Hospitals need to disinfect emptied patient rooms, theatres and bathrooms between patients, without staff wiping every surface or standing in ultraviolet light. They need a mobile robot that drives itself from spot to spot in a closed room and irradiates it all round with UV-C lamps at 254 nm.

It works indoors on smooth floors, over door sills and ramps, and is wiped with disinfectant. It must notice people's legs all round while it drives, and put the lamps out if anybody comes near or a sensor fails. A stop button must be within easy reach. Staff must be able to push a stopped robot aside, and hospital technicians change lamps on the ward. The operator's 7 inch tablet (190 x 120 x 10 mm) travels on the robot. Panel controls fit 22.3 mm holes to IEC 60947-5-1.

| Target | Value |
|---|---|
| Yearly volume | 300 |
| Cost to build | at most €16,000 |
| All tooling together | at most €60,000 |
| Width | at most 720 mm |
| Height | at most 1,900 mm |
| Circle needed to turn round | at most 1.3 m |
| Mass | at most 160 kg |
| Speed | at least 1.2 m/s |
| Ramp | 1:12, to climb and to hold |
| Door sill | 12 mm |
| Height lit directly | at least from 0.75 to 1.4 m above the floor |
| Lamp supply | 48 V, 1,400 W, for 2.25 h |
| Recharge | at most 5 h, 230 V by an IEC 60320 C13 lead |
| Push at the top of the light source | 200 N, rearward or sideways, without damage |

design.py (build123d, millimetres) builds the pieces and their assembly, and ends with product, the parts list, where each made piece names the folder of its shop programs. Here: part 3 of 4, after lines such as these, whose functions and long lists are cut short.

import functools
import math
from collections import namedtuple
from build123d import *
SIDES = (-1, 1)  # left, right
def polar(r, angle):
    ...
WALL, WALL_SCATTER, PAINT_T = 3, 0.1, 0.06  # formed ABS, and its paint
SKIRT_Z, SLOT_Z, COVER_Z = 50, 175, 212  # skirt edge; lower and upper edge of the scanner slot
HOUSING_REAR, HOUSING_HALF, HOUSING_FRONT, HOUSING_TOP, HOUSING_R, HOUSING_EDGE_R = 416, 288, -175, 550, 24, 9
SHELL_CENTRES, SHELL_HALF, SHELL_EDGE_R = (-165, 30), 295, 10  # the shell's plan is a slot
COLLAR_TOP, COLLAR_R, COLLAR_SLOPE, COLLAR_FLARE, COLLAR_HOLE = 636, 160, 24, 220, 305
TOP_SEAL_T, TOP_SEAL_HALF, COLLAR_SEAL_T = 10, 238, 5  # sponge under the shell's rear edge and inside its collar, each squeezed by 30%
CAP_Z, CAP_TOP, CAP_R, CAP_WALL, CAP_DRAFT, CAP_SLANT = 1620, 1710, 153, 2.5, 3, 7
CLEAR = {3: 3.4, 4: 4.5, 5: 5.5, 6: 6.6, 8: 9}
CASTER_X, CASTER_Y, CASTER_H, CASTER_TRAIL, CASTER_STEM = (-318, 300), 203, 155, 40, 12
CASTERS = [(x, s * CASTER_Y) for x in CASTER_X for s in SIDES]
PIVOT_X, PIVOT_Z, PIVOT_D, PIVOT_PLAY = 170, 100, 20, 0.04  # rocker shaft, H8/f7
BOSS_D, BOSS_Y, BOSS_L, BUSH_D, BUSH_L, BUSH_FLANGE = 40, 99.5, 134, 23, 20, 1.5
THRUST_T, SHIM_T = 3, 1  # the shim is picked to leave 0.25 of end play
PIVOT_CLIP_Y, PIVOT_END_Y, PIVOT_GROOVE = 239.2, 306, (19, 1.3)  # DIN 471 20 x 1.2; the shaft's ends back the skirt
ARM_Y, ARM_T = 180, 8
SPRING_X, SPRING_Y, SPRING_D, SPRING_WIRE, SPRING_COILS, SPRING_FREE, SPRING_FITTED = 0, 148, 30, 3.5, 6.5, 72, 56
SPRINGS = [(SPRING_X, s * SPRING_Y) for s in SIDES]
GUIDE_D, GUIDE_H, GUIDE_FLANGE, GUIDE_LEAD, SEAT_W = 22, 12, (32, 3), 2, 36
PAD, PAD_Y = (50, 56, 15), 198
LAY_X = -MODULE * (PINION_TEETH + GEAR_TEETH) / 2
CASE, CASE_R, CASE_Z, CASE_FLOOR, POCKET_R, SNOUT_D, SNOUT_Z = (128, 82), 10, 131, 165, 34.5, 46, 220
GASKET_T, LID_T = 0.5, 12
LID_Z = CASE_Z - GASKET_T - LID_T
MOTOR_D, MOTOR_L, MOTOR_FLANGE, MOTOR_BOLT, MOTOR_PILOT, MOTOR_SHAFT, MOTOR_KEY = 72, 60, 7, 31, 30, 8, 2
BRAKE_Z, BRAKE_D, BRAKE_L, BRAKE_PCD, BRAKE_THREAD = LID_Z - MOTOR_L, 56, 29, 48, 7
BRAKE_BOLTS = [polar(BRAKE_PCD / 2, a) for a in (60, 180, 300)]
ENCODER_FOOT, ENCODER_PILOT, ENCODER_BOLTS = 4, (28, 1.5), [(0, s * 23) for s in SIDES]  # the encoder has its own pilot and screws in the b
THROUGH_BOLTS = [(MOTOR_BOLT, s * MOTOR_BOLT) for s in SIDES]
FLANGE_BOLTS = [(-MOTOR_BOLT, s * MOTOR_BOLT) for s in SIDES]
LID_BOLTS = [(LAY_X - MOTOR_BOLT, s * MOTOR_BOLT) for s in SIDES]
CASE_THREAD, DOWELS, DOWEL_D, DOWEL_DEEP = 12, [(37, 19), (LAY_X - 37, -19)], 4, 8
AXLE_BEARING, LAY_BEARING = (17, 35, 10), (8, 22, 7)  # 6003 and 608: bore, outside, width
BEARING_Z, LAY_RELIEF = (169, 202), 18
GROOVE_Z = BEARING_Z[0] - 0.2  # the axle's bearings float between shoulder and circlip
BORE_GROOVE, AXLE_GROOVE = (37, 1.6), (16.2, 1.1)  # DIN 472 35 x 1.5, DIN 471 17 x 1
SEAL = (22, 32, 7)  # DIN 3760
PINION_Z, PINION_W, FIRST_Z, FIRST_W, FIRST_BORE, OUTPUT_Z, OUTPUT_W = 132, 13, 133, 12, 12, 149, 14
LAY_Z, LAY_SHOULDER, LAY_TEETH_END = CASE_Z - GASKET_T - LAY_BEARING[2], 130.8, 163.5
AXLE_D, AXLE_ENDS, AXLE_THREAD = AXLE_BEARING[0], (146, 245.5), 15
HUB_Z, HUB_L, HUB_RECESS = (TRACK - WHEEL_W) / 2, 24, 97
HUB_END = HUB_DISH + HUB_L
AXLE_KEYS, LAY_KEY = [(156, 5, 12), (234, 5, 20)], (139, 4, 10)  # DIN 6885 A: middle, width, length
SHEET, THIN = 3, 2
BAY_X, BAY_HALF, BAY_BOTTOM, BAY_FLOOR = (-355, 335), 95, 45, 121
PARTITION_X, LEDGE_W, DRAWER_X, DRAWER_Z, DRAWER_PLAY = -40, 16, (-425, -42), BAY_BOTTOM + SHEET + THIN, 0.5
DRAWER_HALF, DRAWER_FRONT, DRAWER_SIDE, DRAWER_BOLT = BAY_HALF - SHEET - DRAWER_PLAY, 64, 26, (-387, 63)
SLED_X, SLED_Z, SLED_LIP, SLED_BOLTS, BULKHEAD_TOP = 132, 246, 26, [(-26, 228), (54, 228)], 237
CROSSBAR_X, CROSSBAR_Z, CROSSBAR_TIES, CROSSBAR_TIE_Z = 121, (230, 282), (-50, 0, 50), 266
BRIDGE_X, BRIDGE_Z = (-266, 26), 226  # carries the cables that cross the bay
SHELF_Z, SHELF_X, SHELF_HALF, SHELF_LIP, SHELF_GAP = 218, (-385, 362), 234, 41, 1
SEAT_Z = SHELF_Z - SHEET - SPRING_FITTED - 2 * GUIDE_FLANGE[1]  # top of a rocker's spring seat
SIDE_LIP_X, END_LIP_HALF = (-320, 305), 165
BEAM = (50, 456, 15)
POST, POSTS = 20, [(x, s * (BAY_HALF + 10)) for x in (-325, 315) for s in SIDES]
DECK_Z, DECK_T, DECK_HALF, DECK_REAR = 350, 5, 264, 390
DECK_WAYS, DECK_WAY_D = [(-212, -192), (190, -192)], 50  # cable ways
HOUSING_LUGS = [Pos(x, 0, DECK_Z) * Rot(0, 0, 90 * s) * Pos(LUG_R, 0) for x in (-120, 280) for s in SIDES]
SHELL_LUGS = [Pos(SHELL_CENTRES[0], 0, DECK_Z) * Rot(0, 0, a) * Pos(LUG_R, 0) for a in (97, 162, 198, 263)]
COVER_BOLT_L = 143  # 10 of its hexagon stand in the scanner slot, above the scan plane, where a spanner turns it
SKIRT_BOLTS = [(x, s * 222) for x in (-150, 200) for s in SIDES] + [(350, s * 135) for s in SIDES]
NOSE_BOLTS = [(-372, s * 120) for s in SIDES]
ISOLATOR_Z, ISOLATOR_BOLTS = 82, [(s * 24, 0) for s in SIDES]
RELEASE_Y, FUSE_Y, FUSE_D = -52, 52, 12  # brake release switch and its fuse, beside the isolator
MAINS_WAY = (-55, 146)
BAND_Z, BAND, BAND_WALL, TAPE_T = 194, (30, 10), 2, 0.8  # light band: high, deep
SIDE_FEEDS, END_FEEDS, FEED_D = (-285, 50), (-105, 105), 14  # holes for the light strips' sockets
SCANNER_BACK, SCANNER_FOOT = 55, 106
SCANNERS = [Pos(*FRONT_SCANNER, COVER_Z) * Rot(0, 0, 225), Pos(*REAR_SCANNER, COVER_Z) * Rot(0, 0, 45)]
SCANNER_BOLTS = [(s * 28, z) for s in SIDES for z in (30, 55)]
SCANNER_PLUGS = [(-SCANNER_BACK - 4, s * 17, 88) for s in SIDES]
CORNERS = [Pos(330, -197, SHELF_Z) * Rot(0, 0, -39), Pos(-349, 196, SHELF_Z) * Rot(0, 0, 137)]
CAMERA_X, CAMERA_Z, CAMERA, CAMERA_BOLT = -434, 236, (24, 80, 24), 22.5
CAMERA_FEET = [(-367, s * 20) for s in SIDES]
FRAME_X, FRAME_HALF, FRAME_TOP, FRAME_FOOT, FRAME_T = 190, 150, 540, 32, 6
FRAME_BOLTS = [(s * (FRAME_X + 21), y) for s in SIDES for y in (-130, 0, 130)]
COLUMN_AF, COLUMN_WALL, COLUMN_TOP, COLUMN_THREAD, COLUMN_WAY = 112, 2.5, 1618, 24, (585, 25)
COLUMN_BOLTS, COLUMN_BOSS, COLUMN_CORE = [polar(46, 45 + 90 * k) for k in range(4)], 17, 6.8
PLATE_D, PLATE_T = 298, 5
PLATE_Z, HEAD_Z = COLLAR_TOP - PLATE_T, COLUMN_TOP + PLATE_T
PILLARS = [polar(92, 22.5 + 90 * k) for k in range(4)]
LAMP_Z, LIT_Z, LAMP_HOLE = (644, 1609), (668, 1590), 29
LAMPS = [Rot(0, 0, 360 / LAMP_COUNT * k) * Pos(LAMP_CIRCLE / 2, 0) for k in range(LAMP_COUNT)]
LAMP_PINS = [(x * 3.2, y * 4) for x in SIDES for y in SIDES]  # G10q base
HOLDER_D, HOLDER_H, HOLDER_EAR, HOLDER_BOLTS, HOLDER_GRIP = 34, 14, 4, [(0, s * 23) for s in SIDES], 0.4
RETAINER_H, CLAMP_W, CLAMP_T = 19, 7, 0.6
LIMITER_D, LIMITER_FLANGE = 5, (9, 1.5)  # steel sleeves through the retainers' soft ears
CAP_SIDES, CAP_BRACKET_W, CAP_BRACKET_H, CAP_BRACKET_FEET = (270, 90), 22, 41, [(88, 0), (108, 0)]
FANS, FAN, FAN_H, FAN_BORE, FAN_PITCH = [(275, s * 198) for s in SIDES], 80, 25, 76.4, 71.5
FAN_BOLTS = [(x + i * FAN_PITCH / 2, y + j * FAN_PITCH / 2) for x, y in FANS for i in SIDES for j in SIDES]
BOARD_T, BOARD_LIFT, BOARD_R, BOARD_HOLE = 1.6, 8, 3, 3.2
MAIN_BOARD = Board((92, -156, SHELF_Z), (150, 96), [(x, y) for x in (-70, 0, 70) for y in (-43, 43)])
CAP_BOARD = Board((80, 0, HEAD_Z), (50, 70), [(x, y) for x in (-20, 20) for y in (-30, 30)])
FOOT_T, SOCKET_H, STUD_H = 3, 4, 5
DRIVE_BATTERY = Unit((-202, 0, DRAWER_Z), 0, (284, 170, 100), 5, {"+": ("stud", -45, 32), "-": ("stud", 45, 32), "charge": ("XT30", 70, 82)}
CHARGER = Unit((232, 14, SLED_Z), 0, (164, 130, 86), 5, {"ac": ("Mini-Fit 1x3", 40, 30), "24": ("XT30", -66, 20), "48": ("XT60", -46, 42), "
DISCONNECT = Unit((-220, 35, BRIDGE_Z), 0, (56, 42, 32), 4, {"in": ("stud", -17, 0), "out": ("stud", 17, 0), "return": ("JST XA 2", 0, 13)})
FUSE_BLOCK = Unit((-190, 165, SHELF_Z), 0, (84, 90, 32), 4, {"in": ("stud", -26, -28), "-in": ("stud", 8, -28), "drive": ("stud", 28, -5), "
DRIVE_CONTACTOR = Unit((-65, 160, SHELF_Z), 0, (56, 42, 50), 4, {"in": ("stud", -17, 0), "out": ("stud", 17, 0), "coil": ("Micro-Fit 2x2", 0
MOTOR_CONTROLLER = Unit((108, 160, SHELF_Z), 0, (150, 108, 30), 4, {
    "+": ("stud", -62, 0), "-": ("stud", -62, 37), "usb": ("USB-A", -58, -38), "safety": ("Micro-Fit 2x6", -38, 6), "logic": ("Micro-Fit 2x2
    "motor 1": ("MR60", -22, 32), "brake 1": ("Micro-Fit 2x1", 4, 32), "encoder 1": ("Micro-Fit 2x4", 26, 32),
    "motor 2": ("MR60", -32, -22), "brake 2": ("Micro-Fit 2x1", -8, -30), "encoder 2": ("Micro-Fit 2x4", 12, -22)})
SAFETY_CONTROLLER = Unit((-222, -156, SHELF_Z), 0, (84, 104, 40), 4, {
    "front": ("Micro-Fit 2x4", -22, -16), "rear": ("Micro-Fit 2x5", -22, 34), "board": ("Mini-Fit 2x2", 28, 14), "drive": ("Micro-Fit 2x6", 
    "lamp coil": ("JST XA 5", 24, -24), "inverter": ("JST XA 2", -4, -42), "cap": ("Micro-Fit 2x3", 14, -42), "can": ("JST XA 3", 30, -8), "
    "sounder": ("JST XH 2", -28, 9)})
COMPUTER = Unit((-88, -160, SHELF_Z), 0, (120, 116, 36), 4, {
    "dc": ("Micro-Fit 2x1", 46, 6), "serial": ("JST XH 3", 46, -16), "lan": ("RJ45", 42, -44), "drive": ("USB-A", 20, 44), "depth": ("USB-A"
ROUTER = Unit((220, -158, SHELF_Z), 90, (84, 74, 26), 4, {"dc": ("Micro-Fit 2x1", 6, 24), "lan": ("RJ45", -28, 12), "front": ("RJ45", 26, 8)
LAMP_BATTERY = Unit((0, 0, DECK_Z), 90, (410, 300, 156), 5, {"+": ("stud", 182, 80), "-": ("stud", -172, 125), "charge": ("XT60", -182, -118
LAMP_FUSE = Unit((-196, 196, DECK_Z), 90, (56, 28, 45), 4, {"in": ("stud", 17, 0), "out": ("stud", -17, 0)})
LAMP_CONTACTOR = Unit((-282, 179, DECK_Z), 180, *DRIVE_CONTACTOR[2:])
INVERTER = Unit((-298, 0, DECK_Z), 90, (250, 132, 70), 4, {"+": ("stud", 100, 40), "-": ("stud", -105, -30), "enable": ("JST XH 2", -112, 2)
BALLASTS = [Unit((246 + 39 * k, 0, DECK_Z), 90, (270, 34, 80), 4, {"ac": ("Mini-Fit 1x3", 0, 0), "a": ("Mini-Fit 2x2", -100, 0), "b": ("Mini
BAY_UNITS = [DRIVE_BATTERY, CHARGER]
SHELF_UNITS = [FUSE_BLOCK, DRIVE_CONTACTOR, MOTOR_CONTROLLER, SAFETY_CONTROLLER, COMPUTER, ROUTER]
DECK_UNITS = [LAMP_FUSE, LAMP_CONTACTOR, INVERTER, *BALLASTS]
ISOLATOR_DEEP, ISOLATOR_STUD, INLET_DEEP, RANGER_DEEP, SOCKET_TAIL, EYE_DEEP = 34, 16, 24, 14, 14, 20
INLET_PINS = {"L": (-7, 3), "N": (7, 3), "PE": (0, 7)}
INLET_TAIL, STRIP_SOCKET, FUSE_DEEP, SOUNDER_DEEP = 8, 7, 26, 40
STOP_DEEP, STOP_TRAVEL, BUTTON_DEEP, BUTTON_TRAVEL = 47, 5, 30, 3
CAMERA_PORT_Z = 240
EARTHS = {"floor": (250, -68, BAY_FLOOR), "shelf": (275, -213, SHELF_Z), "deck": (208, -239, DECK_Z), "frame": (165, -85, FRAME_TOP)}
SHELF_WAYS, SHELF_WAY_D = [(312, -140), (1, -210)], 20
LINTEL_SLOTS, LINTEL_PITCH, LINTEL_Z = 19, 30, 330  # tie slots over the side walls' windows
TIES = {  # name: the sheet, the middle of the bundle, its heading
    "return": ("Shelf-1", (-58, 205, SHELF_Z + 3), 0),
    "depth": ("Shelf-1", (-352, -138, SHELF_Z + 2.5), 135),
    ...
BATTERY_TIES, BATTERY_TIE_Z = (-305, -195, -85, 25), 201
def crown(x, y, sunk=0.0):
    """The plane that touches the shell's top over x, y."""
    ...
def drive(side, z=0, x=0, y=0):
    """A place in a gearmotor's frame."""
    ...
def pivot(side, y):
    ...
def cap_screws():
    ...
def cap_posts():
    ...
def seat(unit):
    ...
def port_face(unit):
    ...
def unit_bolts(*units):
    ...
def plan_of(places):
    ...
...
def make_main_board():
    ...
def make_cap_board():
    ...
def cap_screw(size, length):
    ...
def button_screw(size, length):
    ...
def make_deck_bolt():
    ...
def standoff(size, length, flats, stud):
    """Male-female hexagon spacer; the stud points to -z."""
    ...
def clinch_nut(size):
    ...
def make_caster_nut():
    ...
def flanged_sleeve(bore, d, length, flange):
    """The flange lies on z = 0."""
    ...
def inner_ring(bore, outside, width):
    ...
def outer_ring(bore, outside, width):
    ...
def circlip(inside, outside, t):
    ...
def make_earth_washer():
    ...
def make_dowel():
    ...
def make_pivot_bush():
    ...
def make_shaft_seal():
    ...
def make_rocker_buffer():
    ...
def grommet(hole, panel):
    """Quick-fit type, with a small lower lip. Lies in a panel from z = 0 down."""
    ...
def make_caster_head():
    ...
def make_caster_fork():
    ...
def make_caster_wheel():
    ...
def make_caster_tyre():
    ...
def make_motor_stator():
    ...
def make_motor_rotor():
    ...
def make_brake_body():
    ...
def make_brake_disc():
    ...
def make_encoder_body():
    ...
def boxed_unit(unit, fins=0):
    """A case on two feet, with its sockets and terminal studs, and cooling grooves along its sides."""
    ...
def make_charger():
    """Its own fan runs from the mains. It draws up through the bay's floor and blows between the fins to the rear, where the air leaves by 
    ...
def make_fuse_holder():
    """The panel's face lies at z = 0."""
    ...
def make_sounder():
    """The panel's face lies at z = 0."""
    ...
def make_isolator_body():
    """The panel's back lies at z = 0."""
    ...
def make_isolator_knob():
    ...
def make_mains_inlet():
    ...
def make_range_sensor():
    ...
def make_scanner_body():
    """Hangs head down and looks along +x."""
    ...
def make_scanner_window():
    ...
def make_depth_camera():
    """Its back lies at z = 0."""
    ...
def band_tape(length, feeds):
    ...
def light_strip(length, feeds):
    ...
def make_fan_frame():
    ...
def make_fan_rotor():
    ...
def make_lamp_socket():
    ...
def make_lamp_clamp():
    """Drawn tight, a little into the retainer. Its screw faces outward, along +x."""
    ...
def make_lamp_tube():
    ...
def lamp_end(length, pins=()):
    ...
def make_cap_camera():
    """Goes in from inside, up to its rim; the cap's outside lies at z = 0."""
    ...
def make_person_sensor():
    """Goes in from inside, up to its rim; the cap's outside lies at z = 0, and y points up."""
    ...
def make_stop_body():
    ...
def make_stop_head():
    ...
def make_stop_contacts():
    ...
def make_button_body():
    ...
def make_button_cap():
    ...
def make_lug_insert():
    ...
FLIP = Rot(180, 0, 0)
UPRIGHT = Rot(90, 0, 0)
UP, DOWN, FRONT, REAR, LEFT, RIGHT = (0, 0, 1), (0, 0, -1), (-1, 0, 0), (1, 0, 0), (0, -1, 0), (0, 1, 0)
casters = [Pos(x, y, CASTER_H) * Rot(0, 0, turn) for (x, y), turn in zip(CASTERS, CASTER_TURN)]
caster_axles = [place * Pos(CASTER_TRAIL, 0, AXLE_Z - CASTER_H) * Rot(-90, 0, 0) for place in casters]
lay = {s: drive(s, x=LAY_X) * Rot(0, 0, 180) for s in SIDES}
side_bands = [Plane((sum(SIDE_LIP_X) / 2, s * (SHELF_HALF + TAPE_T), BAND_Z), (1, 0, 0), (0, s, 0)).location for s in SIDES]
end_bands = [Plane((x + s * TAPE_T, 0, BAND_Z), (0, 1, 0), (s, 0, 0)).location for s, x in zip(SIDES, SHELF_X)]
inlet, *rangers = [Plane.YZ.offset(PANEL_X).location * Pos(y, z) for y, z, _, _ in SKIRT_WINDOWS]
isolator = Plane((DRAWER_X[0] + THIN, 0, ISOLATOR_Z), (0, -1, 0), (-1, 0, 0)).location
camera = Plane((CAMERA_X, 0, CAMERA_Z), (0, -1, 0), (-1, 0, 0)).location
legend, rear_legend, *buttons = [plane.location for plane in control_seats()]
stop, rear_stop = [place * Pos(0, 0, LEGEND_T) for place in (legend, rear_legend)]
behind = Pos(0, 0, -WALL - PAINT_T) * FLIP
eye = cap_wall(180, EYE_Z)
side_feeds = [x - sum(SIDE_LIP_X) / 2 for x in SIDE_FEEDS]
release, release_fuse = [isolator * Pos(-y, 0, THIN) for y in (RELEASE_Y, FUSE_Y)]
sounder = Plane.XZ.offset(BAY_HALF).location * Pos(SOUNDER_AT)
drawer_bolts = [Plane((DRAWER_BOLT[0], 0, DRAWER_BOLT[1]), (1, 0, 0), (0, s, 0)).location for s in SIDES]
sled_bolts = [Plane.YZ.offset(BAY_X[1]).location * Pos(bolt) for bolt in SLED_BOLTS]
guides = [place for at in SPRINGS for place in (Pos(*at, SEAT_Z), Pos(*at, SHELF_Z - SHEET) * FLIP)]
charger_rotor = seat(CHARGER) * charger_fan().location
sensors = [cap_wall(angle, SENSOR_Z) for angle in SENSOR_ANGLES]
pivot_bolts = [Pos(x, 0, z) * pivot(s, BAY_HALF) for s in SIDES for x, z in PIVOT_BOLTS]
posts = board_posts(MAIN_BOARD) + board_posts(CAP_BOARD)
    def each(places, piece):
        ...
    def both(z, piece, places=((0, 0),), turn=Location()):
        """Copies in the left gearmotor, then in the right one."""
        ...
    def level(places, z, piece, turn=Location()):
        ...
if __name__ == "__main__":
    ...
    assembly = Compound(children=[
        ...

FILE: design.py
        *level(SKIRT_BOLTS + NOSE_BOLTS + SPRINGS, SHELF_Z, clinch_nut(5)),  # Clinch nut M5
        *each([bolt * Pos(0, 0, -FOOT_T - THIN) * FLIP for bolt in unit_bolts(*BAY_UNITS)], clinch_nut(5)),  # Clinch nut M5
        *each([bolt * Pos(0, 0, DRAWER_HALF - THIN) * FLIP for bolt in drawer_bolts] + [bolt * Pos(0, 0, -SHEET) * FLIP for bolt in sled_bolts], clinch_nut(5)),  # Clinch nut M5
        *level(shelf_bolts(), SHELF_Z - SHEET, clinch_nut(4), FLIP),  # Clinch nut M4
        *level(plan_of(unit_bolts(DISCONNECT)), BRIDGE_Z - THIN, clinch_nut(4), FLIP),  # Clinch nut M4
        *level(buffer_places(), SHELF_Z, clinch_nut(6)),  # Clinch nut M6
        *each([bolt * Pos(0, 0, -SHEET) * FLIP for bolt in pivot_bolts], clinch_nut(6)),  # Clinch nut M6
        *level(POSTS, DECK_Z - DECK_T, make_deck_post()),  # Deck post
        *level(buffer_places(), SHELF_Z - SHEET, make_rocker_buffer()),  # Rocker buffer
        pivot(1, 0) * make_pivot_shaft(),  # Pivot shaft-1
        *each([Pos(PIVOT_X, y, PIVOT_Z) * UPRIGHT for y in (-BAY_HALF, BAY_HALF + THRUST_T)], make_pivot_plate()),  # Pivot plate
        *each([bolt * Pos(0, 0, THRUST_T) for bolt in pivot_bolts], cap_screw(6, 16)),  # Pivot screw, thread lock
        *each([pivot(s, BOSS_Y + BOSS_L + BUSH_FLANGE) for s in SIDES], ring(21, 37, THRUST_T)),  # Thrust washer
        *each([pivot(s, BOSS_Y + BOSS_L + BUSH_FLANGE + THRUST_T) for s in SIDES], ring(PIVOT_D + 0.1, 28, SHIM_T)),  # Pivot shim
        *each([pivot(s, PIVOT_CLIP_Y + 0.05) for s in SIDES], circlip(PIVOT_GROOVE[0], 26, 1.2)),  # Pivot circlip
        *each([Pos(0, y) * UPRIGHT for y in (-ARM_Y, ARM_Y + ARM_T)], make_rocker_arm()),  # Rocker arm
        *each([pivot(s, BOSS_Y) for s in SIDES], make_rocker_boss()),  # Rocker boss
        *each([Pos(CASTER_X[1], s * PAD_Y, CASTER_H) * Rot(0, 0, 90 - 90 * s) for s in SIDES], make_caster_pad()),  # Caster pad
        *each([Pos(x, y, striker_z(x)) for x, y in buffer_places()], make_buffer_plate()),  # Buffer plate
        *each([Pos(SPRING_X, s * SPRING_Y, SEAT_Z) * Rot(0, 0, 90 - 90 * s) for s in SIDES], make_spring_seat()),  # Spring seat
        *each(guides, make_spring_guide()),  # Spring guide
        *each([place * Pos(0, 0, GUIDE_H) for place in guides], cap_screw(5, 20)),  # Guide screw, lock patch
        *level(SPRINGS, SEAT_Z + GUIDE_FLANGE[1], make_rocker_spring()),  # Rocker spring
        *each([place for s in SIDES for place in (pivot(s, BOSS_Y) * FLIP, pivot(s, BOSS_Y + BOSS_L))], make_pivot_bush()),  # Pivot bush
        *both(0, make_gear_case()),  # Gear case
        *each([drive(s, z) for s in SIDES for z in BEARING_Z], outer_ring(*AXLE_BEARING)),  # Axle bearing outer
        *each([drive(s, z) for s in SIDES for z in BEARING_Z], inner_ring(*AXLE_BEARING)),  # Axle bearing inner
        *both(BEARING_Z[0] + AXLE_BEARING[2], make_inner_spacer()),  # Inner spacer
        *both(GROOVE_Z - 1.55, circlip(30, BORE_GROOVE[0], 1.5)),  # Bore circlip
        *both(0, make_axle()),  # Axle
        *both(0, parallel_key(*AXLE_KEYS[0][1:]), turn=key_seat(AXLE_D, *AXLE_KEYS[0][:2]).location),  # Gear key
        *both(0, parallel_key(*AXLE_KEYS[1][1:]), turn=key_seat(AXLE_D, *AXLE_KEYS[1][:2]).location),  # Hub key
        *both(OUTPUT_Z, make_output_gear()),  # Output gear
        *both(OUTPUT_Z - 1.05, circlip(AXLE_GROOVE[0], 22.5, 1)),  # Axle circlip
        *each(lay.values(), make_layshaft()),  # Layshaft

        *each([place * key_seat(FIRST_BORE, *LAY_KEY[:2]).location for place in lay.values()], parallel_key(*LAY_KEY[1:])),  # Layshaft key
        *each([place * Pos(0, 0, FIRST_Z) for place in lay.values()], make_first_gear()),  # First gear
        *each([drive(s, z, LAY_X) for s in SIDES for z in (LAY_SHOULDER - LAY_BEARING[2], CASE_FLOOR)], outer_ring(*LAY_BEARING)),  # Layshaft bearing outer
        *each([drive(s, z, LAY_X) for s in SIDES for z in (LAY_SHOULDER - LAY_BEARING[2], CASE_FLOOR)], inner_ring(*LAY_BEARING)),  # Layshaft bearing inner
        *both(CASE_Z - 7, make_dowel(), DOWELS),  # Case dowel
        *both(CASE_Z - GASKET_T, make_case_gasket()),  # Case gasket
        *both(CASE_Z - GASKET_T, make_gear_cover()),  # Gear cover
        *both(LID_Z, cap_screw(5, 20), LID_BOLTS, FLIP),  # Gear cover screw, thread lock
        *both(0, make_motor_stator()),  # Motor stator
        *both(0, make_motor_rotor()),  # Motor rotor
        *both(PINION_Z, make_motor_pinion()),  # Motor pinion
        *both(LID_Z - MOTOR_FLANGE, cap_screw(5, 30), THROUGH_BOLTS, FLIP),  # Motor through screw, thread lock
        *both(LID_Z - MOTOR_FLANGE, cap_screw(5, 16), FLANGE_BOLTS, FLIP),  # Motor screw, thread lock
        *both(BRAKE_Z - 10.05, make_brake_disc()),  # Brake disc
        *both(BRAKE_Z, make_brake_body()),  # Brake body
        *both(BRAKE_Z - BRAKE_L - 11, ring(MOTOR_SHAFT, 20, 8)),  # Encoder ring
        *both(BRAKE_Z - BRAKE_L, make_encoder_body()),  # Encoder body
        *both(BRAKE_Z - BRAKE_L, cap_screw(3, 35), BRAKE_BOLTS, FLIP),  # Brake screw, thread lock
        *both(BRAKE_Z - BRAKE_L - ENCODER_FOOT, flanged_sleeve(3.2, LIMITER_D, ENCODER_FOOT, LIMITER_FLANGE), ENCODER_BOLTS, FLIP),  # Encoder sleeve
        *both(BRAKE_Z - BRAKE_L - ENCODER_FOOT - LIMITER_FLANGE[1], button_screw(3, 10), ENCODER_BOLTS, FLIP),  # Encoder screw, lock patch
        *both(SNOUT_Z, make_shaft_seal(), turn=Pos(0, 0, -SEAL[2])),  # Shaft seal
        *both(BEARING_Z[1] + AXLE_BEARING[2], make_seal_sleeve()),  # Seal sleeve
        *both(ARM_Y + ARM_T, cap_screw(6, 18), THROUGH_BOLTS + LID_BOLTS),  # Gear case screw, thread lock
        *both(HUB_Z, make_wheel_hub()),  # Wheel hub
        *both(HUB_Z, make_tyre()),  # Drive tyre
        *both(HUB_Z + HUB_END, ring(CLEAR[6], 22, 2)),  # Hub washer
        *both(HUB_Z + HUB_END + 2, cap_screw(6, 16)),  # Hub screw, thread lock
        *each(casters, make_caster_head()),  # Caster head
        *each(casters, make_caster_fork()),  # Caster fork
        *each(caster_axles, make_caster_wheel()),  # Caster wheel
        *each(caster_axles, make_caster_tyre()),  # Caster tyre
        *level(CASTERS, CASTER_H + BEAM[2], make_caster_nut()),  # Caster lock nut
        Pos(0, 0, DRAWER_Z) * make_battery_drawer(),  # Battery drawer-1
        *each([bolt * Pos(0, 0, BAY_HALF) for bolt in drawer_bolts], button_screw(5, 12)),  # Drawer screw, lock patch
        Pos(0, 0, SLED_Z) * make_charger_sled(),  # Charger sled-1
        *each([bolt * Pos(0, 0, THIN) for bolt in sled_bolts], button_screw(5, 12)),  # Sled screw, lock patch
        isolator * make_isolator_body(),  # Isolator body-1
        isolator * make_isolator_knob(),  # Isolator knob-1
        *each([isolator * Pos(*bolt, THIN) for bolt in ISOLATOR_BOLTS], cap_screw(4, 8)),  # Isolator screw, lock patch
        release * make_button_body(),  # Brake release body-1
        release * make_button_cap(),  # Brake release button-1
        release * Pos(0, 0, -THIN) * FLIP * ring(22, 28, 3),  # Brake release nut-1
        release_fuse * make_fuse_holder(),  # Release fuse-1
        release_fuse * Pos(0, 0, -THIN) * FLIP * ring(FUSE_D, FUSE_D + 5, 3),  # Release fuse nut-1
        sounder * make_sounder(),  # Sounder-1
        sounder * Pos(0, 0, -SHEET) * FLIP * ring(22, 28, 3),  # Sounder nut-1
        inlet * make_mains_inlet(),  # Mains inlet-1
        *each(rangers, make_range_sensor()),  # Range sensor
        Plane.YZ.offset(BAY_X[1]).location * Pos(MAINS_WAY) * grommet(30, SHEET),  # Mains grommet-1
        *level(SHELF_WAYS, SHELF_Z, grommet(SHELF_WAY_D, SHEET)),  # Shelf grommet
        *each(map(Pos, EARTHS.values()), make_earth_washer()),  # Earth lock washer
        *each([Pos(x, y, z + 1) for x, y, z in EARTHS.values()], cap_screw(5, 10)),  # Earth screw
        seat(DRIVE_BATTERY) * boxed_unit(DRIVE_BATTERY),  # Drive battery-1
        seat(CHARGER) * make_charger(),  # Charger-1
        charger_rotor * make_fan_rotor(),  # Charger fan-1
        *each(unit_bolts(*BAY_UNITS), cap_screw(5, 10)),  # Bay screw, lock patch
        seat(FUSE_BLOCK) * boxed_unit(FUSE_BLOCK),  # Fuse block-1
        *each([seat(DRIVE_CONTACTOR), seat(LAMP_CONTACTOR)], boxed_unit(DRIVE_CONTACTOR)),  # Contactor
        seat(MOTOR_CONTROLLER) * boxed_unit(MOTOR_CONTROLLER, 3),  # Motor controller-1
        seat(SAFETY_CONTROLLER) * boxed_unit(SAFETY_CONTROLLER),  # Safety controller-1
        seat(COMPUTER) * boxed_unit(COMPUTER, 4),  # Computer-1
        seat(ROUTER) * boxed_unit(ROUTER),  # Router-1
        seat(DISCONNECT) * boxed_unit(DISCONNECT),  # Low-voltage disconnect-1
        *each(unit_bolts(*SHELF_UNITS, DISCONNECT), cap_screw(4, 10)),  # Shelf screw, lock patch
        *each(posts + cap_posts(), standoff(3, BOARD_LIFT, 5.5, 6)),  # Board standoff
        Pos(MAIN_BOARD.at) * Pos(0, 0, BOARD_LIFT) * make_main_board(),  # Main board-1
        Pos(CAP_BOARD.at) * Pos(0, 0, BOARD_LIFT) * make_cap_board(),  # Cap board-1
        *each([post * Pos(0, 0, BOARD_LIFT + BOARD_T) for post in posts], button_screw(3, 6)),  # Board screw, lock patch
        *each(SCANNERS, make_scanner_bracket()),  # Scanner bracket
        *each(SCANNERS, make_scanner_body()),  # Safety scanner
        *each(SCANNERS, make_scanner_window()),  # Scanner window
        *each([place * Location((-SCANNER_BACK - SHEET, y, z), (0, -90, 0)) for place in SCANNERS for y, z in SCANNER_BOLTS], cap_screw(5, 10)),  # Scanner screw, thread lock
        *each(CORNERS, make_corner_cap()),  # Corner cap
        Pos(0, 0, SHELF_Z) * make_camera_bracket(),  # Camera bracket-1
        camera * make_depth_camera(),  # Depth camera-1
        *each([camera * Pos(s * CAMERA_BOLT, CAMERA_PORT_Z - CAMERA_Z, -SHEET) * FLIP for s in SIDES], button_screw(3, 8)),  # Camera screw, lock patch
        *each(bracket_bolts() + [Pos(*foot, SHELF_Z + SHEET) for foot in CAMERA_FEET], cap_screw(4, 10)),  # Bracket screw, lock patch
        *each(side_bands, Pos(0, 0, -TAPE_T) * band_tape(SIDE_LIP_X[1] - SIDE_LIP_X[0], side_feeds)),  # Side tape
        *each(end_bands, Pos(0, 0, -TAPE_T) * band_tape(2 * END_LIP_HALF, END_FEEDS)),  # End tape
        *each(side_bands, light_strip(SIDE_LIP_X[1] - SIDE_LIP_X[0], side_feeds)),  # Side light strip
        *each(end_bands, light_strip(2 * END_LIP_HALF, END_FEEDS)),  # End light strip
        *each(side_bands, make_side_diffuser()),  # Side diffuser
        *each(end_bands, make_end_diffuser()),  # End diffuser
        *level(SKIRT_BOLTS + NOSE_BOLTS, SHELF_Z - SHEET, standoff(5, SHELF_Z - SHEET - SLOT_Z, 8, 8), FLIP),  # Skirt standoff
        Pos(0, 0, DECK_Z) * make_deck(),  # Deck-1
        Pos(0, 0, DECK_Z - DECK_T) * make_air_baffle(),  # Air baffle-1
        *level(POSTS, DECK_Z, make_deck_bolt()),  # Deck bolt, thread lock
        *each([*(Pos(*way, DECK_Z) for way in DECK_WAYS), Pos(0, 0, HEAD_Z)], grommet(DECK_WAY_D, DECK_T)),  # Grommet
        seat(LAMP_BATTERY) * boxed_unit(LAMP_BATTERY),  # Lamp battery-1
        *each(unit_bolts(LAMP_BATTERY), cap_screw(5, 10)),  # Battery screw, thread lock
        seat(LAMP_FUSE) * boxed_unit(LAMP_FUSE),  # Lamp fuse-1
        seat(INVERTER) * boxed_unit(INVERTER, 7),  # Inverter-1
        *each(map(seat, BALLASTS), boxed_unit(BALLASTS[0], 6)),  # Ballast
        *each(unit_bolts(*DECK_UNITS), cap_screw(4, 8)),  # Deck screw, lock patch
        *level(FANS, DECK_Z, make_fan_frame()),  # Fan frame
        *level(FANS, DECK_Z, make_fan_rotor()),  # Fan rotor
        *level(FAN_BOLTS, DECK_Z + FAN_H, cap_screw(4, 30)),  # Fan screw, lock patch
        Pos(0, 0, FRAME_TOP) * make_tower_frame(),  # Tower frame-1
        *level(FRAME_BOLTS, DECK_Z + FRAME_T, cap_screw(5, 12)),  # Frame screw, thread lock
        Pos(0, 0, FRAME_TOP) * make_reflector_column(),  # Reflector column-1
        *level(COLUMN_BOLTS, FRAME_TOP - FRAME_T, cap_screw(8, 25), FLIP),  # Column screw, thread lock
        *level(COLUMN_BOLTS, HEAD_Z, cap_screw(8, 25)),  # Column screw, thread lock
        Plane.XZ.offset(COLUMN_AF / 2).location * Pos(0, COLUMN_WAY[0]) * grommet(COLUMN_WAY[1], COLUMN_WALL),  # Column grommet-1
        *level(PILLARS, FRAME_TOP, standoff(6, PLATE_Z - FRAME_TOP, 13, 8)),  # Pillar
        Pos(0, 0, PLATE_Z) * make_lower_lamp_plate(),  # Lower lamp plate-1
        Pos(0, 0, PLATE_Z) * ring(PLATE_D, PLATE_D + 2 * COLLAR_SEAL_T, PLATE_T),  # Collar seal-1
        *level(PILLARS, COLLAR_TOP, button_screw(6, 16)),  # Pillar screw, thread lock
        Pos(0, 0, COLUMN_TOP) * make_upper_lamp_plate(),  # Upper lamp plate-1
        *each([lamp * Pos(0, 0, COLLAR_TOP) for lamp in LAMPS], make_lamp_socket()),  # Lamp socket
        *each([bolt * Pos(0, 0, COLLAR_TOP + HOLDER_EAR) for bolt in holder_bolts()], cap_screw(3, 10)),  # Socket screw, lock patch
        *each([lamp * Pos(0, 0, COLUMN_TOP) * FLIP for lamp in LAMPS], make_lamp_retainer()),  # Lamp retainer
        *each([bolt * Pos(0, 0, COLUMN_TOP - HOLDER_EAR) * FLIP for bolt in holder_bolts()], flanged_sleeve(3.2, LIMITER_D, HOLDER_EAR, LIMITER_FLANGE)),  # Retainer sleeve
        *each([bolt * Pos(0, 0, COLUMN_TOP - HOLDER_EAR - LIMITER_FLANGE[1]) * FLIP for bolt in holder_bolts()], button_screw(3, 10)),  # Retainer screw, lock patch
        *each([lamp * Pos(0, 0, LAMP_Z[0]) for lamp in LAMPS], lamp_end(LIT_Z[0] - LAMP_Z[0], LAMP_PINS)),  # Lamp base
        *each([lamp * Pos(0, 0, LIT_Z[0]) for lamp in LAMPS], make_lamp_tube()),  # UV lamp
        *each([lamp * Pos(0, 0, LIT_Z[1]) for lamp in LAMPS], lamp_end(LAMP_Z[1] - LIT_Z[1])),  # Lamp tip
        *each([lamp * Pos(0, 0, COLUMN_TOP - RETAINER_H + 1.5) for lamp in LAMPS], make_lamp_clamp()),  # Lamp clamp
        *each([Rot(0, 0, angle) * Pos(0, 0, HEAD_Z + BOARD_LIFT) for angle in CAP_SIDES], make_cap_bracket()),  # Cap bracket
        Pos(0, 0, CAP_Z) * make_cap(),  # Cap-1
        *each(sensors, make_person_sensor()),  # Person sensor
        eye * make_cap_camera(),  # Cap camera-1
        *each([post * Pos(0, 0, BOARD_LIFT + SHEET) for post in cap_posts()] + cap_screws(), button_screw(3, 8)),  # Cap screw, lock patch
        Location() * make_housing(),  # Housing-1
        Pos(SHELL_CENTRES[1], 0, HOUSING_TOP) * make_top_seal(),  # Top seal-1
        Location() * make_shell(),  # Shell-1
        *each(HOUSING_LUGS, make_housing_lug()),  # Housing lug
        *each(SHELL_LUGS, make_shell_lug()),  # Shell lug
        *each([lug * FLIP for lug in HOUSING_LUGS + SHELL_LUGS], make_lug_insert()),  # Lug insert
        *each([lug * Pos(0, 0, -DECK_T) * FLIP for lug in HOUSING_LUGS + SHELL_LUGS], standoff(5, COVER_BOLT_L, 8, 12)),  # Cover bolt, lock patch
        *each([legend, rear_legend], make_stop_legend()),  # Stop legend
        *each([stop, rear_stop], make_stop_body()),  # Emergency stop body
        *each([stop, rear_stop], make_stop_head()),  # Emergency stop button
        *each([place * behind for place in (legend, rear_legend)], ring(22, 29, 6)),  # Emergency stop nut
        *each([stop, rear_stop], make_stop_contacts()),  # Emergency stop contacts
        *each(buttons, make_button_body()),  # Push button body
        *each(buttons, make_button_cap()),  # Push button
        *each([place * behind for place in buttons], ring(22, 28, 3)),  # Push button nut
        Location() * make_skirt(),  # Skirt-1
        Location() * make_nose_skirt(),  # Nose skirt-1
        *level(SKIRT_BOLTS + NOSE_BOLTS, SLOT_Z - WALL, button_screw(5, 12), FLIP),  # Skirt screw, lock patch
    ])


    # ---- Wiring
    def end(copy, by, at, out, **words):
        return {"on": copy, "by": by, "at": at, "out": out, **words}

    def back(copy, by, place, deep, **words):
        """At the back of a piece that sits in a panel."""
        return end(copy, by, (place * Pos(0, 0, -deep)).position, -place.z_axis.direction, row=place.x_axis.direction, **words)

    def ports(copy, unit):
        def port(name, heading=0, **words):
            kind, x, y = unit.ports[name]
            place = seat(unit) * port_face(unit) * Pos(x, y)
            if kind == "stud":
                return end(copy, "ring M6", (place * Pos(0, 0, STUD_H)).position, (*polar(1, heading), 0) if unit.face == "top" else UP, row=place.z_axis.direction)
            return end(copy, kind, (place * Pos(0, 0, SOCKET_H)).position, place.z_axis.direction, row=place.x_axis.direction, keyed=f"printed sleeve: {name}", **words)
        return port

    def main_board(ref):
        return {"board": "Main board-1", "ref": ref, "keyed": f"printed sleeve: {ref}"}

    def fork(at, along):
        return {"at": at, "along": along}

    def tie(name):
        sheet, at, heading = TIES[name]
        return {"tie": sheet, "at": at, "along": (*polar(1, heading), 0)}

    def wall_tie(side, x, y, z, along):
        return {"tie": f"Side wall-{SIDES.index(side) + 1}", "at": (x, side * y, z), "along": along}

    def lintel(x, face=1, side=-1):
        """Along a wall's lintel, on its outer face or (-1) its inner one."""
        return wall_tie(side, x, BAY_HALF - SHEET / 2 + 4.3 * face, LINTEL_Z - 3, REAR)

    def over_drawer(k, side, d):
        return wall_tie(side, BATTERY_TIES[k], BAY_HALF - SHEET - d / 2, BATTERY_TIE_Z, REAR)

    def crossbar(k, face):
        """On the crossbar's front face (-1), its top edge (0) or its rear face."""
        return {"tie": "Crossbar-1", "at": (CROSSBAR_X + SHEET / 2 + 4.2 * face, CROSSBAR_TIES[k], CROSSBAR_TIE_Z if face else CROSSBAR_Z[1] + 2.7), "along": RIGHT}

    def loom(name, after, ends, holds, runs, wires):
        return {"name": name, "after": after, "ends": ends, "holds": holds, "runs": runs, "wires": wires}

    def cores(a, b, size, nets):
        """Like wires from pin to pin; nets: name, colour, amps."""
        return [[net, f"{a}.{pin}", f"{b}.{pin}", f"{size} {colour}", amps] for pin, (net, colour, amps) in enumerate(nets, 1)]

    def lead(name, after, a, way, b, size=None, nets=(), cable=None, cover=None):
        """An unbranched harness; way lists its free lengths, points and holds."""
        holds = {f"tie {k}": hold for k, hold in enumerate((item for item in way if isinstance(item, dict)), 1)}
        names = iter(holds)
        run = ["a", *(next(names) if isinstance(item, dict) else item for item in way), "b"]
        return {**loom(name, after, {"a": a, "b": b}, holds, [{"via": run, "cover": cover} if cover else run], cores("a", "b", size, nets)), "cables": [{**cable, "from": "a", "to": "b"}] if cable else []}

    def supply(net, amps, minus="GND"):
        return [(net, "red", amps), (minus, "black", amps)]

    def coil(name):
        return [*supply(f"{name}_COIL", 0.1), (f"{name}_TEST", "yellow", 0.01), (f"{name}_OPEN", "white", 0.01)]

    def chain(before, after, amps):
        """The supply, and both channels of the person loop on their way in and out."""
        return [("SAFE_24V", "red", amps), (f"A{before}", "yellow", 0.01), (f"B{before}", "white", 0.01), ("GND", "black", amps), (f"A{after}", "orange", 0.01), (f"B{after}", "grey", 0.01)]

    def strip(copy, at, out):
        return end(copy, "JST PH 3", Vector(*at, BAND_Z) + Vector(out) * (STRIP_SOCKET - TAPE_T), out, row=Vector(UP).cross(Vector(out)))

    def earth(place, heading):
        x, y, z = EARTHS[place]
        return end(f"Earth screw-{list(EARTHS).index(place) + 1}", "ring M5", (x, y, z + 1), (*polar(1, heading), 0), row=UP)

    def scanner(k, plug):
        place = SCANNERS[k - 1]
        return end(f"Safety scanner-{k}", ("M12 4", "M12 8")[plug], (place * Pos(SCANNER_PLUGS[plug])).position, -place.x_axis.direction)

    battery, charger, fuses = ports("Drive battery-1", DRIVE_BATTERY), ports("Charger-1", CHARGER), ports("Fuse block-1", FUSE_BLOCK)
    contactor, controller, safety = ports("Contactor-1", DRIVE_CONTACTOR), ports("Motor controller-1", MOTOR_CONTROLLER), ports("Safety controller-1", SAFETY_CONTROLLER)
    computer, router, inverter = ports("Computer-1", COMPUTER), ports("Router-1", ROUTER), ports("Inverter-1", INVERTER)
    lamp_battery, lamp_fuse, lamp_contactor = ports("Lamp battery-1", LAMP_BATTERY), ports("Lamp fuse-1", LAMP_FUSE), ports("Contactor-2", LAMP_CONTACTOR)
    guard, ballasts = ports("Low-voltage disconnect-1", DISCONNECT), [ports(f"Ballast-{k}", unit) for k, unit in enumerate(BALLASTS, 1)]
    poles = {s: end("Isolator body-1", "ring M6", (isolator * Pos(-s * ISOLATOR_STUD, 0, -ISOLATOR_DEEP - STUD_H)).position, UP, row=REAR) for s in SIDES}
    (FRONT_WAY, REAR_WAY), (TAIL_WAY, BAND_WAY) = [Vector(*way, DECK_Z) for way in DECK_WAYS], [Vector(*way, SHELF_Z) for way in SHELF_WAYS]

    LIGHTS, BASE, DECK, TOWER = "End diffuser-2", "Shelf screw, lock patch-1", "Fan screw, lock patch-8", "Frame screw, thread lock-6"  # each level is wired once it stands
    DRAWER, DRAWER_IN, SLED_IN = "Bay screw, lock patch-4", "Drawer screw, lock patch-2", "Sled screw, lock patch-2"  # the drawer is wired on the bench; both are plugged once they are in
    HEAVY, LAMP_RAIL = "6 mm2 silicone", "10 mm2 silicone"
    USB, ETHERNET = {"kind": "USB cable", "d": 4, "amps": 0.5}, {"kind": "Cat6 patch cable", "d": 5}
    SCANNER_CABLE = {"kind": "8x0.14 sensor cable", "d": 5, "cores": [[net, str(pin), str(pin), colour, 0.25] for pin, (net, colour) in enumerate(zip(
        ("WARNING", "SAFE_24V", "FIELD_A", "FIELD_B", "OSSD1", "OSSD2", "GND", "FE"), ("white", "brown", "green", "yellow", "grey", "pink", "blue", "red")), 1)]}
    ENCODER_CABLE = {"kind": "8x0.08 screened robot cable", "d": 4.2, "cores": [[net, str(pin), str(pin), colour, 0.05] for pin, (net, colour) in enumerate(zip(
        ("ENC_5V", "GND", "A", "B", "INDEX", "HALL_U", "HALL_V", "HALL_W"), ("red", "blue", "white", "brown", "green", "yellow", "grey", "pink")), 1)]}
    BAND_NETS = [("LED_24V", "red", 0.4), ("BAND", "white", 0.01), ("GND", "black", 0.4)]
    DRIVE_LINK = [(net, colour, 0.02) for net, colour in (
        ("STO1", "red"), ("STO2", "orange"), ("RUN", "yellow"), ("GND", "black"), ("PRECHARGED", "green"), ("RELEASE_OFF", "violet"),
        ("LEFT_A", "white"), ("LEFT_B", "brown"), ("LEFT_0V", "blue"), ("RIGHT_A", "grey"), ("RIGHT_B", "pink"), ("RIGHT_0V", "blue"))]
    CAN_NETS = [("CAN_H", "yellow", 0.03), ("CAN_L", "green", 0.03), ("GND", "black", 0.03), ("WAKE_24V", "red", 0.02)]
    CONTROL_WIRES = [("TEST1", "stop.1", "yellow"), ("STOP1", "stop.2", "orange"), ("TEST2", "stop.3", "white"), ("STOP2", "stop.4", "grey"),
                     ("SAFE_24V", "reset.1", "red"), ("RESET", "reset.2", "blue"), ("START", "start.1", "green"), ("GND", "start.2", "black")]
    ROOF_WAY = [crown(x, y, WALL + 2.2).location * Rot(0, 0, turn) for x, y, turn in (
        (-350, 130, 40), (-255, 185, 15), (-140, 200, 3), (-20, 200, 0), (95, 195, -20), (185, 125, -55))]  # under the shell's top, round the tower to the rear stop
    COUPLING = {"by": "Micro-Fit 2x4", "at": (-372, -118, 285), "row": UP}  # reached from under the shell's nose
    MAIN_PLUG = {"by": "XT90", "at": (-412, 5, 161), "row": REAR, "after": DRAWER_IN}  # both hang above the drawer's way, with their female halves on the battery's side
    RELEASE_PLUG = {"by": "Micro-Fit 2x1", "at": (-380, 5, 161), "row": REAR, "after": DRAWER_IN}
    MAINS_NETS = [("L", "brown", 6), ("N", "blue", 6), ("PE", "green-yellow", 0)]

    # Rails
    #   230 V, 6 A: fused inlet > charger, which feeds both batteries and its own fan
    #     earth: inlet > welded chassis > deck > tower frame, each on a screw of its own; column, pillars and lamp plates seat on bare, masked faces
    #   24 V, 0.8 A: drive battery > 2 A fuse > brake release switch > both brakes, whatever isolator and disconnect do
    #   24 V, 25 A: drive battery > isolator > drawer plug > low-voltage disconnect > fuse block
    #     30 A fuse > Contactor-1 > motor controller's power stage > each motor (11 A, 33 A peak)
    #     3 A fuse > motor controller's logic, both 5 V encoders and both brakes (0.4 A each); these stay alive through every stop
    #     7.5 A fuse > main board > computer, router, light band, fans, and the safety controller with both scanners, the four person sensors and the sounder
    #   5 V, 1 A: main board > range sensors; both cameras draw from the computer's USB
    #   48 V, 29 A (33 A when nearly empty): lamp battery > 40 A fuse > Contactor-2 > inverter > 230 V, 4 x 1.4 A > ballasts > eight lamps of 1.8 A
    #     its BMS conducts only while it is woken from the 24 V side or charged, so the isolator cuts this rail too
    # Safety controller. Every permission is a live signal, so that a broken wire or a dead unit stops the robot
    #   drives: a scanner drops RUN, the motors brake, then both STO lines fall and the brakes close; either stop button also drops Contactor-1
    #     the wheels' encoder tracks select the scanners' fields by speed and direction; Contactor-1 closes only once the power stage is precharged
    #   lamps: Contactor-2 and the inverter's enable need the stop loop, both scanners' fields free, both test-pulsed channels through all four person sensors, and the main board's 10 Hz LAMP_RUN
    #     the enable falls first, so that the contactor switches no load
    #   warning: the sounder pulses for 15 s before the lamps strike and for 2 s before the robot drives off; any trip starts that time again
    #   nothing starts unless both contactors' mirror contacts show them open, the charger is off the mains, and the brake release is off
    # The computer shuts down with an eighth of the drive battery left, and at a tenth the disconnect sheds every load until the battery is charged
    #   its own 2 mA take over two months to spend those 4 Ah, which hold the brakes open for five hours
    # The computer reads the lamp battery's charge and current by CAN; the ballasts' contacts, in series, tell the main board that all eight lamps burn
    harnesses = [
        lead("Battery plus", DRAWER, battery("+"), [73, (-366, 30, 118)], poles[1], HEAVY, [("BAT+", "red", 25)], cover="red sleeve"),
        loom("Battery, drawer", DRAWER, {"plus": poles[-1], "minus": battery("-"), "x": {**MAIN_PLUG, "out": LEFT, "mates": "Battery, chassis.x"}}, {"y": fork((-390, -42, 138), (0.5, 0, -1))},
             [["x", 46, "y"], ["y", 57, "plus"], ["y", 63, "minus"]], [["SWITCHED", "plus.1", "x.1", f"{HEAVY} red", 25], ["GND", "minus.1", "x.2", f"{HEAVY} black", 25]]),
        loom("Battery, chassis", BASE, {"x": {**MAIN_PLUG, "out": RIGHT, "mates": "Battery, drawer.x"}, "plus": guard("in", 170), "minus": fuses("-in", 265)},
             {"wall": over_drawer(0, 1, 11), "bridge": tie("minus")},
             [{"via": ["x", 160, (-395, 55, 160), (-362, 66, 161), (-351, 70, 176), (-338, 78, 195), "wall"], "cover": "braid"}, ["wall", 115, (-282, 70, 222), (-274, 48, 255), "plus"],
              ["wall", 95, (-280, 80, 218), (-262, 76, 234), "bridge", 100, (-192, 82, 244), "minus"]],
             [["SWITCHED", "x.1", "plus.1", f"{HEAVY} red", 25], ["GND", "x.2", "minus.1", f"{HEAVY} black", 25]]),
        lead("Guarded plus", BASE, guard("out", 97), [84], fuses("in", 277), HEAVY, [("GUARDED", "red", 25)], cover="red sleeve"),
        lead("Disconnect return", BASE, guard("return"), [130, (-205, 62, 288), (-168, 100, 270)], fuses("-in", 305), "AWG20", [("GND", "black", 0.1)]),

        loom("Brake release", DRAWER,
             {"tap": {**poles[1], "out": (0, 0.7, -0.7)}, "fuse": back("Release fuse-1", "spade 4.8", release_fuse, FUSE_DEEP, pitch=7),
              "switch": back("Brake release body-1", "ferrule", release, BUTTON_DEEP, pitch=8), "x": {**RELEASE_PLUG, "out": LEFT, "mates": "Drive logic.x"}},
             {"floor": {"by": "tape", "on": "Battery drawer-1", "at": (-370, 0, DRAWER_Z + 1.2), "along": LEFT}},
             [["tap", 65, (-376, 42, 64), (-370, 54, 74), "fuse"], ["fuse", 85, (-368, 48, 64), "floor", 85, (-370, -46, 62), "switch"], ["switch", 130, (-374, -60, 104), (-370, -30, 154), "x"]],
             [["BAT+", "tap.1", "fuse.1", "AWG18 red", 0.8], ["RELEASE_24V", "fuse.2", "switch.1", "AWG20 red", 0.8], ["RELEASE", "switch.2", "x.1", "AWG22 violet", 0.8]]),
        lead("Drive fuse", BASE, fuses("drive", 0), [64], contactor("in", 180), HEAVY, [("FUSED", "red", 22)]),
        lead("Drive plus", BASE, contactor("out", 0), [78], controller("+", 180), HEAVY, [("DRIVE+", "red", 22)]),
        lead("Drive minus", BASE, fuses("-out", 5), [110, tie("return"), 105], controller("-", 175), HEAVY, [("GND", "black", 22)]),
        lead("Drive charge", BASE, charger("24", after=SLED_IN), [210, (160, -78, 240), (125, -55, 205), (70, -58, 201), over_drawer(3, -1, 6), 115, over_drawer(2, -1, 6), 115, over_drawer(1, -1, 6), 115, over_drawer(0, -1, 6),
                                                                  130, (-340, -84, 192), (-354, -78, 168), (-374, -72, 146)], battery("charge", after=DRAWER_IN), "1.5 mm2 silicone", supply("CHARGE_24V", 10), cover="braid"),
        lead("Charger interlock", BASE, charger("idle", after=SLED_IN), [120, (156, -88, 286), (132, -112, 278)], main_board("J15"), "AWG22", [("SAFE_24V", "red", 0.01), ("UNPLUGGED", "white", 0.01)]),
        loom("Drive logic", BASE, {"fuse": fuses("logic"), "logic": controller("logic"), "x": {**RELEASE_PLUG, "out": RIGHT, "mates": "Brake release.x"}},
             {"y": fork((-232, 112, 305), (1, 0, 0.5)), **{f"t{k}": lintel(x, side=1) for k, x in enumerate((-150, -30, 90))},
              "beam": {"by": "tape", "on": "Caster beam-1", "at": (CASTER_X[0], 34, CASTER_H + BEAM[2] + 1.4), "along": REAR}},
             [{"via": ["x", 85, (-360, 30, 164), (-345, 34, 177), "beam", 220, (-294, 36, 195), (-290, 50, 270), (-262, 92, 294), "y"], "cover": "sleeve"}, ["fuse", 85, (-240, 145, 296), "y"],
              {"via": ["y", 95, "t0", 125, "t1", 125, "t2", 130, (150, 108, 312), "logic"], "cover": "braid"}],
             [["LOGIC_24V", "fuse.1", "logic.1", "AWG22 red", 1], ["GND", "fuse.3", "logic.3", "AWG22 black", 1], ["RELEASE", "x.1", "logic.2", "AWG22 violet", 0.8]]),
        lead("Drive safety", BASE, safety("drive"), [145, (-182, -96, 300), tie("safety 0"), 85, tie("safety 1"), 115, (-40, 35, 250), tie("safety 2"), 210, (12, 105, 285), (45, 150, 308)], controller("safety"), "AWG26", DRIVE_LINK, cover="braid"),
        lead("Board supply", BASE, fuses("aux"), [255, (-190, 180, 300), (-110, 128, 284), tie("supply 0"), 130, tie("supply 1"), 130, (30, -102, 280)], main_board("J1"), "AWG18",
             [("VIN", "red", 1.5), *supply("VIN", 1.5), ("GND", "black", 1.5)], cover="braid"),
        lead("Sounder", BASE, safety("sounder"), [125, (-250, -128, 284), (-248, -92, 258), tie("sounder"), 125, (-262, -30, 232), (-278, -22, 205), (-272, -32, 180)],
             back("Sounder-1", "ferrule", sounder, SOUNDER_DEEP, pitch=8), "AWG24", supply("SOUNDER", 0.03)),
        lead("Computer supply", BASE, main_board("J2"), [110, (-5, -153, 285)], computer("dc"), "AWG20", supply("PC_24V", 1.3)),
        lead("Router supply", BASE, main_board("J5"), [75, (175, -151, 274)], router("dc"), "AWG22", supply("AUX_24V", 0.2)),
        lead("Safety supply", BASE, main_board("J4"), [300, (20, -160, 292), (-80, -146, 298), (-172, -144, 300)], safety("board"), "AWG22",
             [("SAFE_24V", "red", 0.9), ("LAMP_RUN", "violet", 0.01), ("GND", "black", 0.9), ("UNPLUGGED", "white", 0.01)], cover="ties"),
        lead("Serial", BASE, main_board("J3"), [105, (-8, -176, 278)], computer("serial"), "AWG24", [("TX>RX", "yellow", 0.01), ("RX>TX", "green", 0.01), ("GND", "black", 0.01)]),
        lead("Drive coil", BASE, safety("drive coil"), [125, (-210, -98, 290), tie("drive coil 0"), 125, tie("drive coil 1"), 170, (-80, 118, 306)], contactor("coil"), "AWG22", coil("DRIVE")),
        lead("Drive USB", BASE, computer("drive"), [210, (-55, -88, 308), (-22, -32, 282), tie("usb"), 165, (40, 98, 304)], controller("usb"), cable=USB),
        lead("Depth USB", BASE, computer("depth"), [330, (-130, -126, 312), (-260, -142, 305), (-305, -155, 240), tie("depth"), 170, (-366, -95, 226), (-374, -35, 238)],
             end("Depth camera-1", "USB-C", (CAMERA_X, 0, CAMERA_PORT_Z), REAR, row=RIGHT), cable=USB),
        lead("Computer LAN", BASE, computer("lan"), [305, (-10, -210, 314), (80, -216, 312), (175, -200, 306)], router("lan"), cable=ETHERNET),
        lead("Front scanner", BASE, scanner(1, 1), [110, (-285, -178, 302)], safety("front"), cable=SCANNER_CABLE),
        lead("Rear scanner", BASE, scanner(2, 1), [120, lintel(240, side=1), 185, (195, 116, 312), (155, 118, 294), (137, 94, 288), crossbar(2, 0), 190, (120, -35, 298), (100, -78, 320), lintel(60, -1), 95, lintel(-30, -1), 125, lintel(-150, -1), 140, (-205, -86, 310), (-236, -110, 300)], safety("rear"), cable=SCANNER_CABLE),
        lead("Front scanner LAN", BASE, scanner(1, 0), [180, (-295, -135, 322), lintel(-210), 125, lintel(-90), 125, lintel(30), 125, lintel(150), 105], router("front"), cable=ETHERNET),
        lead("Rear scanner LAN", BASE, scanner(2, 0), [260, (235, 135, 280), (160, 114, 268), (137, 94, 266), crossbar(2, 1), 105, crossbar(0, 1), 225, (140, -96, 266), (180, -112, 272), (212, -112, 308), (234, -124, 312)], router("rear"), cable=ETHERNET),
        lead("Light band", LIGHTS, main_board("J6"), [165, (35, -200, 255), BAND_WAY, (25, -206, 196)], strip("Side light strip-1", (SIDE_FEEDS[1], -SHELF_HALF), RIGHT), "AWG24", BAND_NETS, cover="sleeve"),
        *(lead(f"Light link {k}", LIGHTS, strip(f"Side light strip-{k}", (SIDE_FEEDS[0], s * SHELF_HALF), (0, -s, 0)), [75, tie(f"link {s}"), 110, (-350, s * 112, 198)],
               strip("End light strip-1", (SHELF_X[0], y), REAR), "AWG24", BAND_NETS, cover="sleeve") for k, (s, y) in enumerate(zip(SIDES, END_FEEDS), 1)),
        lead("Rear light", LIGHTS, main_board("J7"), [165, (185, -167, 256), (255, -170, 252), tie("tail"), 115, (302, -148, 227), TAIL_WAY + (0, -3, 0), (325, -118, 194)],
             strip("End light strip-2", (SHELF_X[1], END_FEEDS[0]), FRONT), "AWG24", [("LED_24V", "red", 0.1), ("TAIL", "white", 0.01), ("GND", "black", 0.1)], cover="sleeve"),
        loom("Range sensors", BASE, {"j1": main_board("J9"), "j2": main_board("J13"), **{f"s{k}": back(f"Range sensor-{k}", "lead", place, RANGER_DEEP) for k, place in enumerate(rangers, 1)}},
             {"far": tie("range far"), "near": tie("range near"), "y": fork((175, -118, 258), FRONT)},
             [["s2", 100, (398, 145, 148), "far", 130, "near"], ["s1", 75, (392, 0, 156), "near"], ["y", 45, "j1"], ["y", 50, "j2"],
              {"via": ["near", 325, (350, -98, 160), (326, -122, 180), TAIL_WAY + (0, 3, 0), (290, -126, 250), (225, -114, 258), "y"], "cover": "braid"}],
             [wire for k in (1, 2) for wire in cores(f"j{k}", f"s{k}", "AWG26", [("+5V", "red", 0.03), (f"RANGE{k}", "yellow", 0.01), ("GND", "black", 0.03)])]),
        loom("Mains", BASE, {"inlet": back("Mains inlet-1", "lead", inlet * Pos(INLET_PINS["PE"]), INLET_DEEP + INLET_TAIL),
                             "charger": charger("ac", after=SLED_IN), "earth": earth("floor", 0), "bond": earth("floor", 180)},
             {"panel": tie("mains"), "floor": tie("earth"), "y": fork((272, -56, 190), UP)},
             [{"via": ["inlet", 85, (380, -168, 152), "panel", 160, (368, -62, 148), (BAY_X[1], *MAINS_WAY), "floor"], "cover": "sleeve"}, ["floor", 32, "earth"],
              {"via": ["floor", 80, "y", 115, (272, -80, 240), (272, -84, 264), "charger"], "cover": "sleeve"}, ["bond", 90, (235, -64, 145), "y"]],
             [*cores("inlet", "charger", "1 mm2 600 V", MAINS_NETS[:2]), ["PE", "inlet.3", "earth.1", "1 mm2 green-yellow"], ["PE", "bond.1", "charger.3", "1 mm2 green-yellow"]]),
        lead("Lamp plus", DECK, lamp_battery("+", 145), [185, (-132, 220, 500), (-158, 228, 450), (-166, 224, 412)], lamp_fuse("in", 20), LAMP_RAIL, [("+48V", "orange", 33)]),
        lead("Lamp fuse", DECK, lamp_fuse("out", 180), [49], lamp_contactor("in", 0), LAMP_RAIL, [("FUSED_48V", "orange", 33)]),
        lead("Inverter plus", DECK, lamp_contactor("out", 230), [73], inverter("+", 75), LAMP_RAIL, [("INVERTER+", "orange", 33)]),
        lead("Inverter minus", DECK, lamp_battery("-", 180), [185, (-190, -170, 485), (-230, -145, 435)], inverter("-", 315), LAMP_RAIL, [("RETURN_48V", "black", 33)]),
        lead("Lamp charge", DECK, charger("48", after=SLED_IN), [260, (184, -105, 292), (178, -160, 310), REAR_WAY + (-10, 0, 0), {"by": "tape", "on": "Lamp battery-1", "at": (LAMP_BATTERY.size[1] / 2 + 4, -188, 440), "along": UP}, 145, (152, -185, 535)],
             lamp_battery("charge"), "AWG12 silicone", supply("CHARGE_48V", 19, "RETURN_48V")),
        lead("Lamp coil", DECK, safety("lamp coil"), [175, FRONT_WAY + (10, 6, 0), (-178, -168, 362), tie("coil 0"), 125, tie("coil 1"), 125, tie("coil 2"), 215, (-172, 156, 385), (-200, 160, 425), (-255, 190, 436)],
             lamp_contactor("coil"), "AWG22", coil("LAMP"), cover="ties"),
        lead("Inverter enable", DECK, safety("inverter"), [210, FRONT_WAY + (-13, -2, 0), {"by": "tape", "on": "Inverter-1", "at": (-290, -INVERTER.size[0] / 2 - 1.6, 405), "along": UP}, 80, (-296, -124, 448)],
             inverter("enable"), "AWG24", supply("INVERTER_ON", 0.01)),
        loom("CAN bus", DECK, {"pc": computer("can"), "safety": safety("can"), "bms": lamp_battery("can")},
             {"y": fork((-178, -182, 312), (-1, -0.5, 0.8)), "pack": {"by": "tape", "on": "Lamp battery-1", "at": (-LAMP_BATTERY.size[1] / 2 - 2, -195, 450), "along": UP}},
             [{"via": via, "cover": "twisted"} for via in (["pc", 70, "y"], ["safety", 55, "y"], ["y", 170, FRONT_WAY + (13, -6, 0), "pack", 150, (-140, -195, 535), "bms"])],
             cores("pc", "bms", "AWG24", CAN_NETS) + cores("pc", "safety", "AWG24", CAN_NETS[:2])),
        loom("Lamps lit", DECK, {"board": main_board("J10"), **{f"b{n}": ballast("lit") for n, ballast in enumerate(ballasts)}},
             {**{f"y{n}": fork((unit.at[0] - 18, -126, 462), FRONT) for n, unit in enumerate(BALLASTS[:3])},
              "case": {"by": "tape", "on": "Ballast-1", "at": (BALLASTS[0].at[0] - BALLASTS[0].size[1] / 2 - 1.4, -130, 400), "along": DOWN}},
             [["b3", 75, "y2", 41, "y1", 41, "y0", 75, (212, -128, 440), "case", 265, REAR_WAY + (-2, -12, 0), (130, -204, 290), "board"], *([f"b{n}", 34, f"y{n}"] for n in range(3))],
             [[net, a, b, "AWG24 white", 0.01] for net, a, b in zip(("+5V", "LIT1", "LIT2", "LIT3", "LIT"), ("board.1", "b0.2", "b1.2", "b2.2", "b3.2"), ("b0.1", "b1.1", "b2.1", "b3.1", "board.2"))]),
        *(lead(f"Fan {k}", DECK, end(f"Fan frame-{k}", "lead", (x - FAN / 2, y, DECK_Z + FAN_H - 2), FRONT), way, main_board(ref), "AWG26", supply("AUX_24V", 0.1, "FAN_LOW"))
          for k, (x, y), ref, way in zip((1, 2), FANS, ("J8", "J14"), (
              [180, REAR_WAY + (8, -10, 0), (160, -196, 280)],
              [130, (185, 180, 360), tie("fan 2"), 125, tie("fan 1"), 125, tie("fan 0"), 215, (182, -164, 364), REAR_WAY + (6, 10, 0), (158, -180, 280)]))),
        lead("Cap board", TOWER, safety("cap"), [365, FRONT_WAY + (-2, 10, 0), (-208, -176, 480), (-186, -140, 548), tie("cap foot"), 1335, (-60, -98, 572), (4, -COLUMN_AF / 2, COLUMN_WAY[0]),
                                                 (6, -10, 640), (6, -6, 1100), (4, -10, HEAD_Z), (-3, -36, 1636), tie("cap head"), 130, (32, -70, 1640), (50, -25, 1658)],
             {"board": "Cap board-1", "ref": "J1"}, "AWG24 PTFE", chain(0, len(sensors), 0.07), cover="sleeve"),
        lead("Cap camera", TOWER, computer("cap"), [405, (-165, -202, 316), FRONT_WAY + (0, -10, 0), (-205, -190, 480), (-170, -168, 546), tie("eye foot"), 1365, (-25, -112, 568), (-4, -COLUMN_AF / 2, COLUMN_WAY[0]),
                                                    (-6, -10, 640), (-4, 0, 1100), (2, 2, HEAD_Z), (12, 40, 1644), tie("eye head"), 140, (-56, 50, 1642), (-66, 14, 1642)],
             back("Cap camera-1", "micro USB", eye, EYE_DEEP), cable=USB),
        *(lead(f"Person sensor {k}", TOWER, {"board": "Cap board-1", "ref": f"J{k + 1}", "keyed": "numbered sleeve"}, way, back(f"Person sensor-{k}", "JST GH 6", place, EYE_DEEP, keyed="numbered sleeve"), "AWG26", chain(k - 1, k, 0.015))
          for k, place, way in zip((1, 2, 3, 4), sensors, (
              [135, (76, 44, 1674), (54, 76, 1658)], *([110, (58, s * 50, 1655), tie(f"sensor {s}"), 160, (0, s * 86, 1648), (-42, s * 62, 1657)] for s in (1, -1)), [135, (76, -44, 1674), (54, -76, 1658)]))),
        lead("Deck earth", DECK, earth("shelf", 170), [230, (232, -222, 260), (200, -212, 320), REAR_WAY + (14, -2, 0), (212, -203, 372)], earth("deck", 75), "1 mm2", [MAINS_NETS[2]]),
        lead("Tower earth", TOWER, earth("deck", 180), [300, (168, -232, 385), (172, -170, 505), (168, -145, 556)], earth("frame", 270), "1 mm2", [MAINS_NETS[2]]),
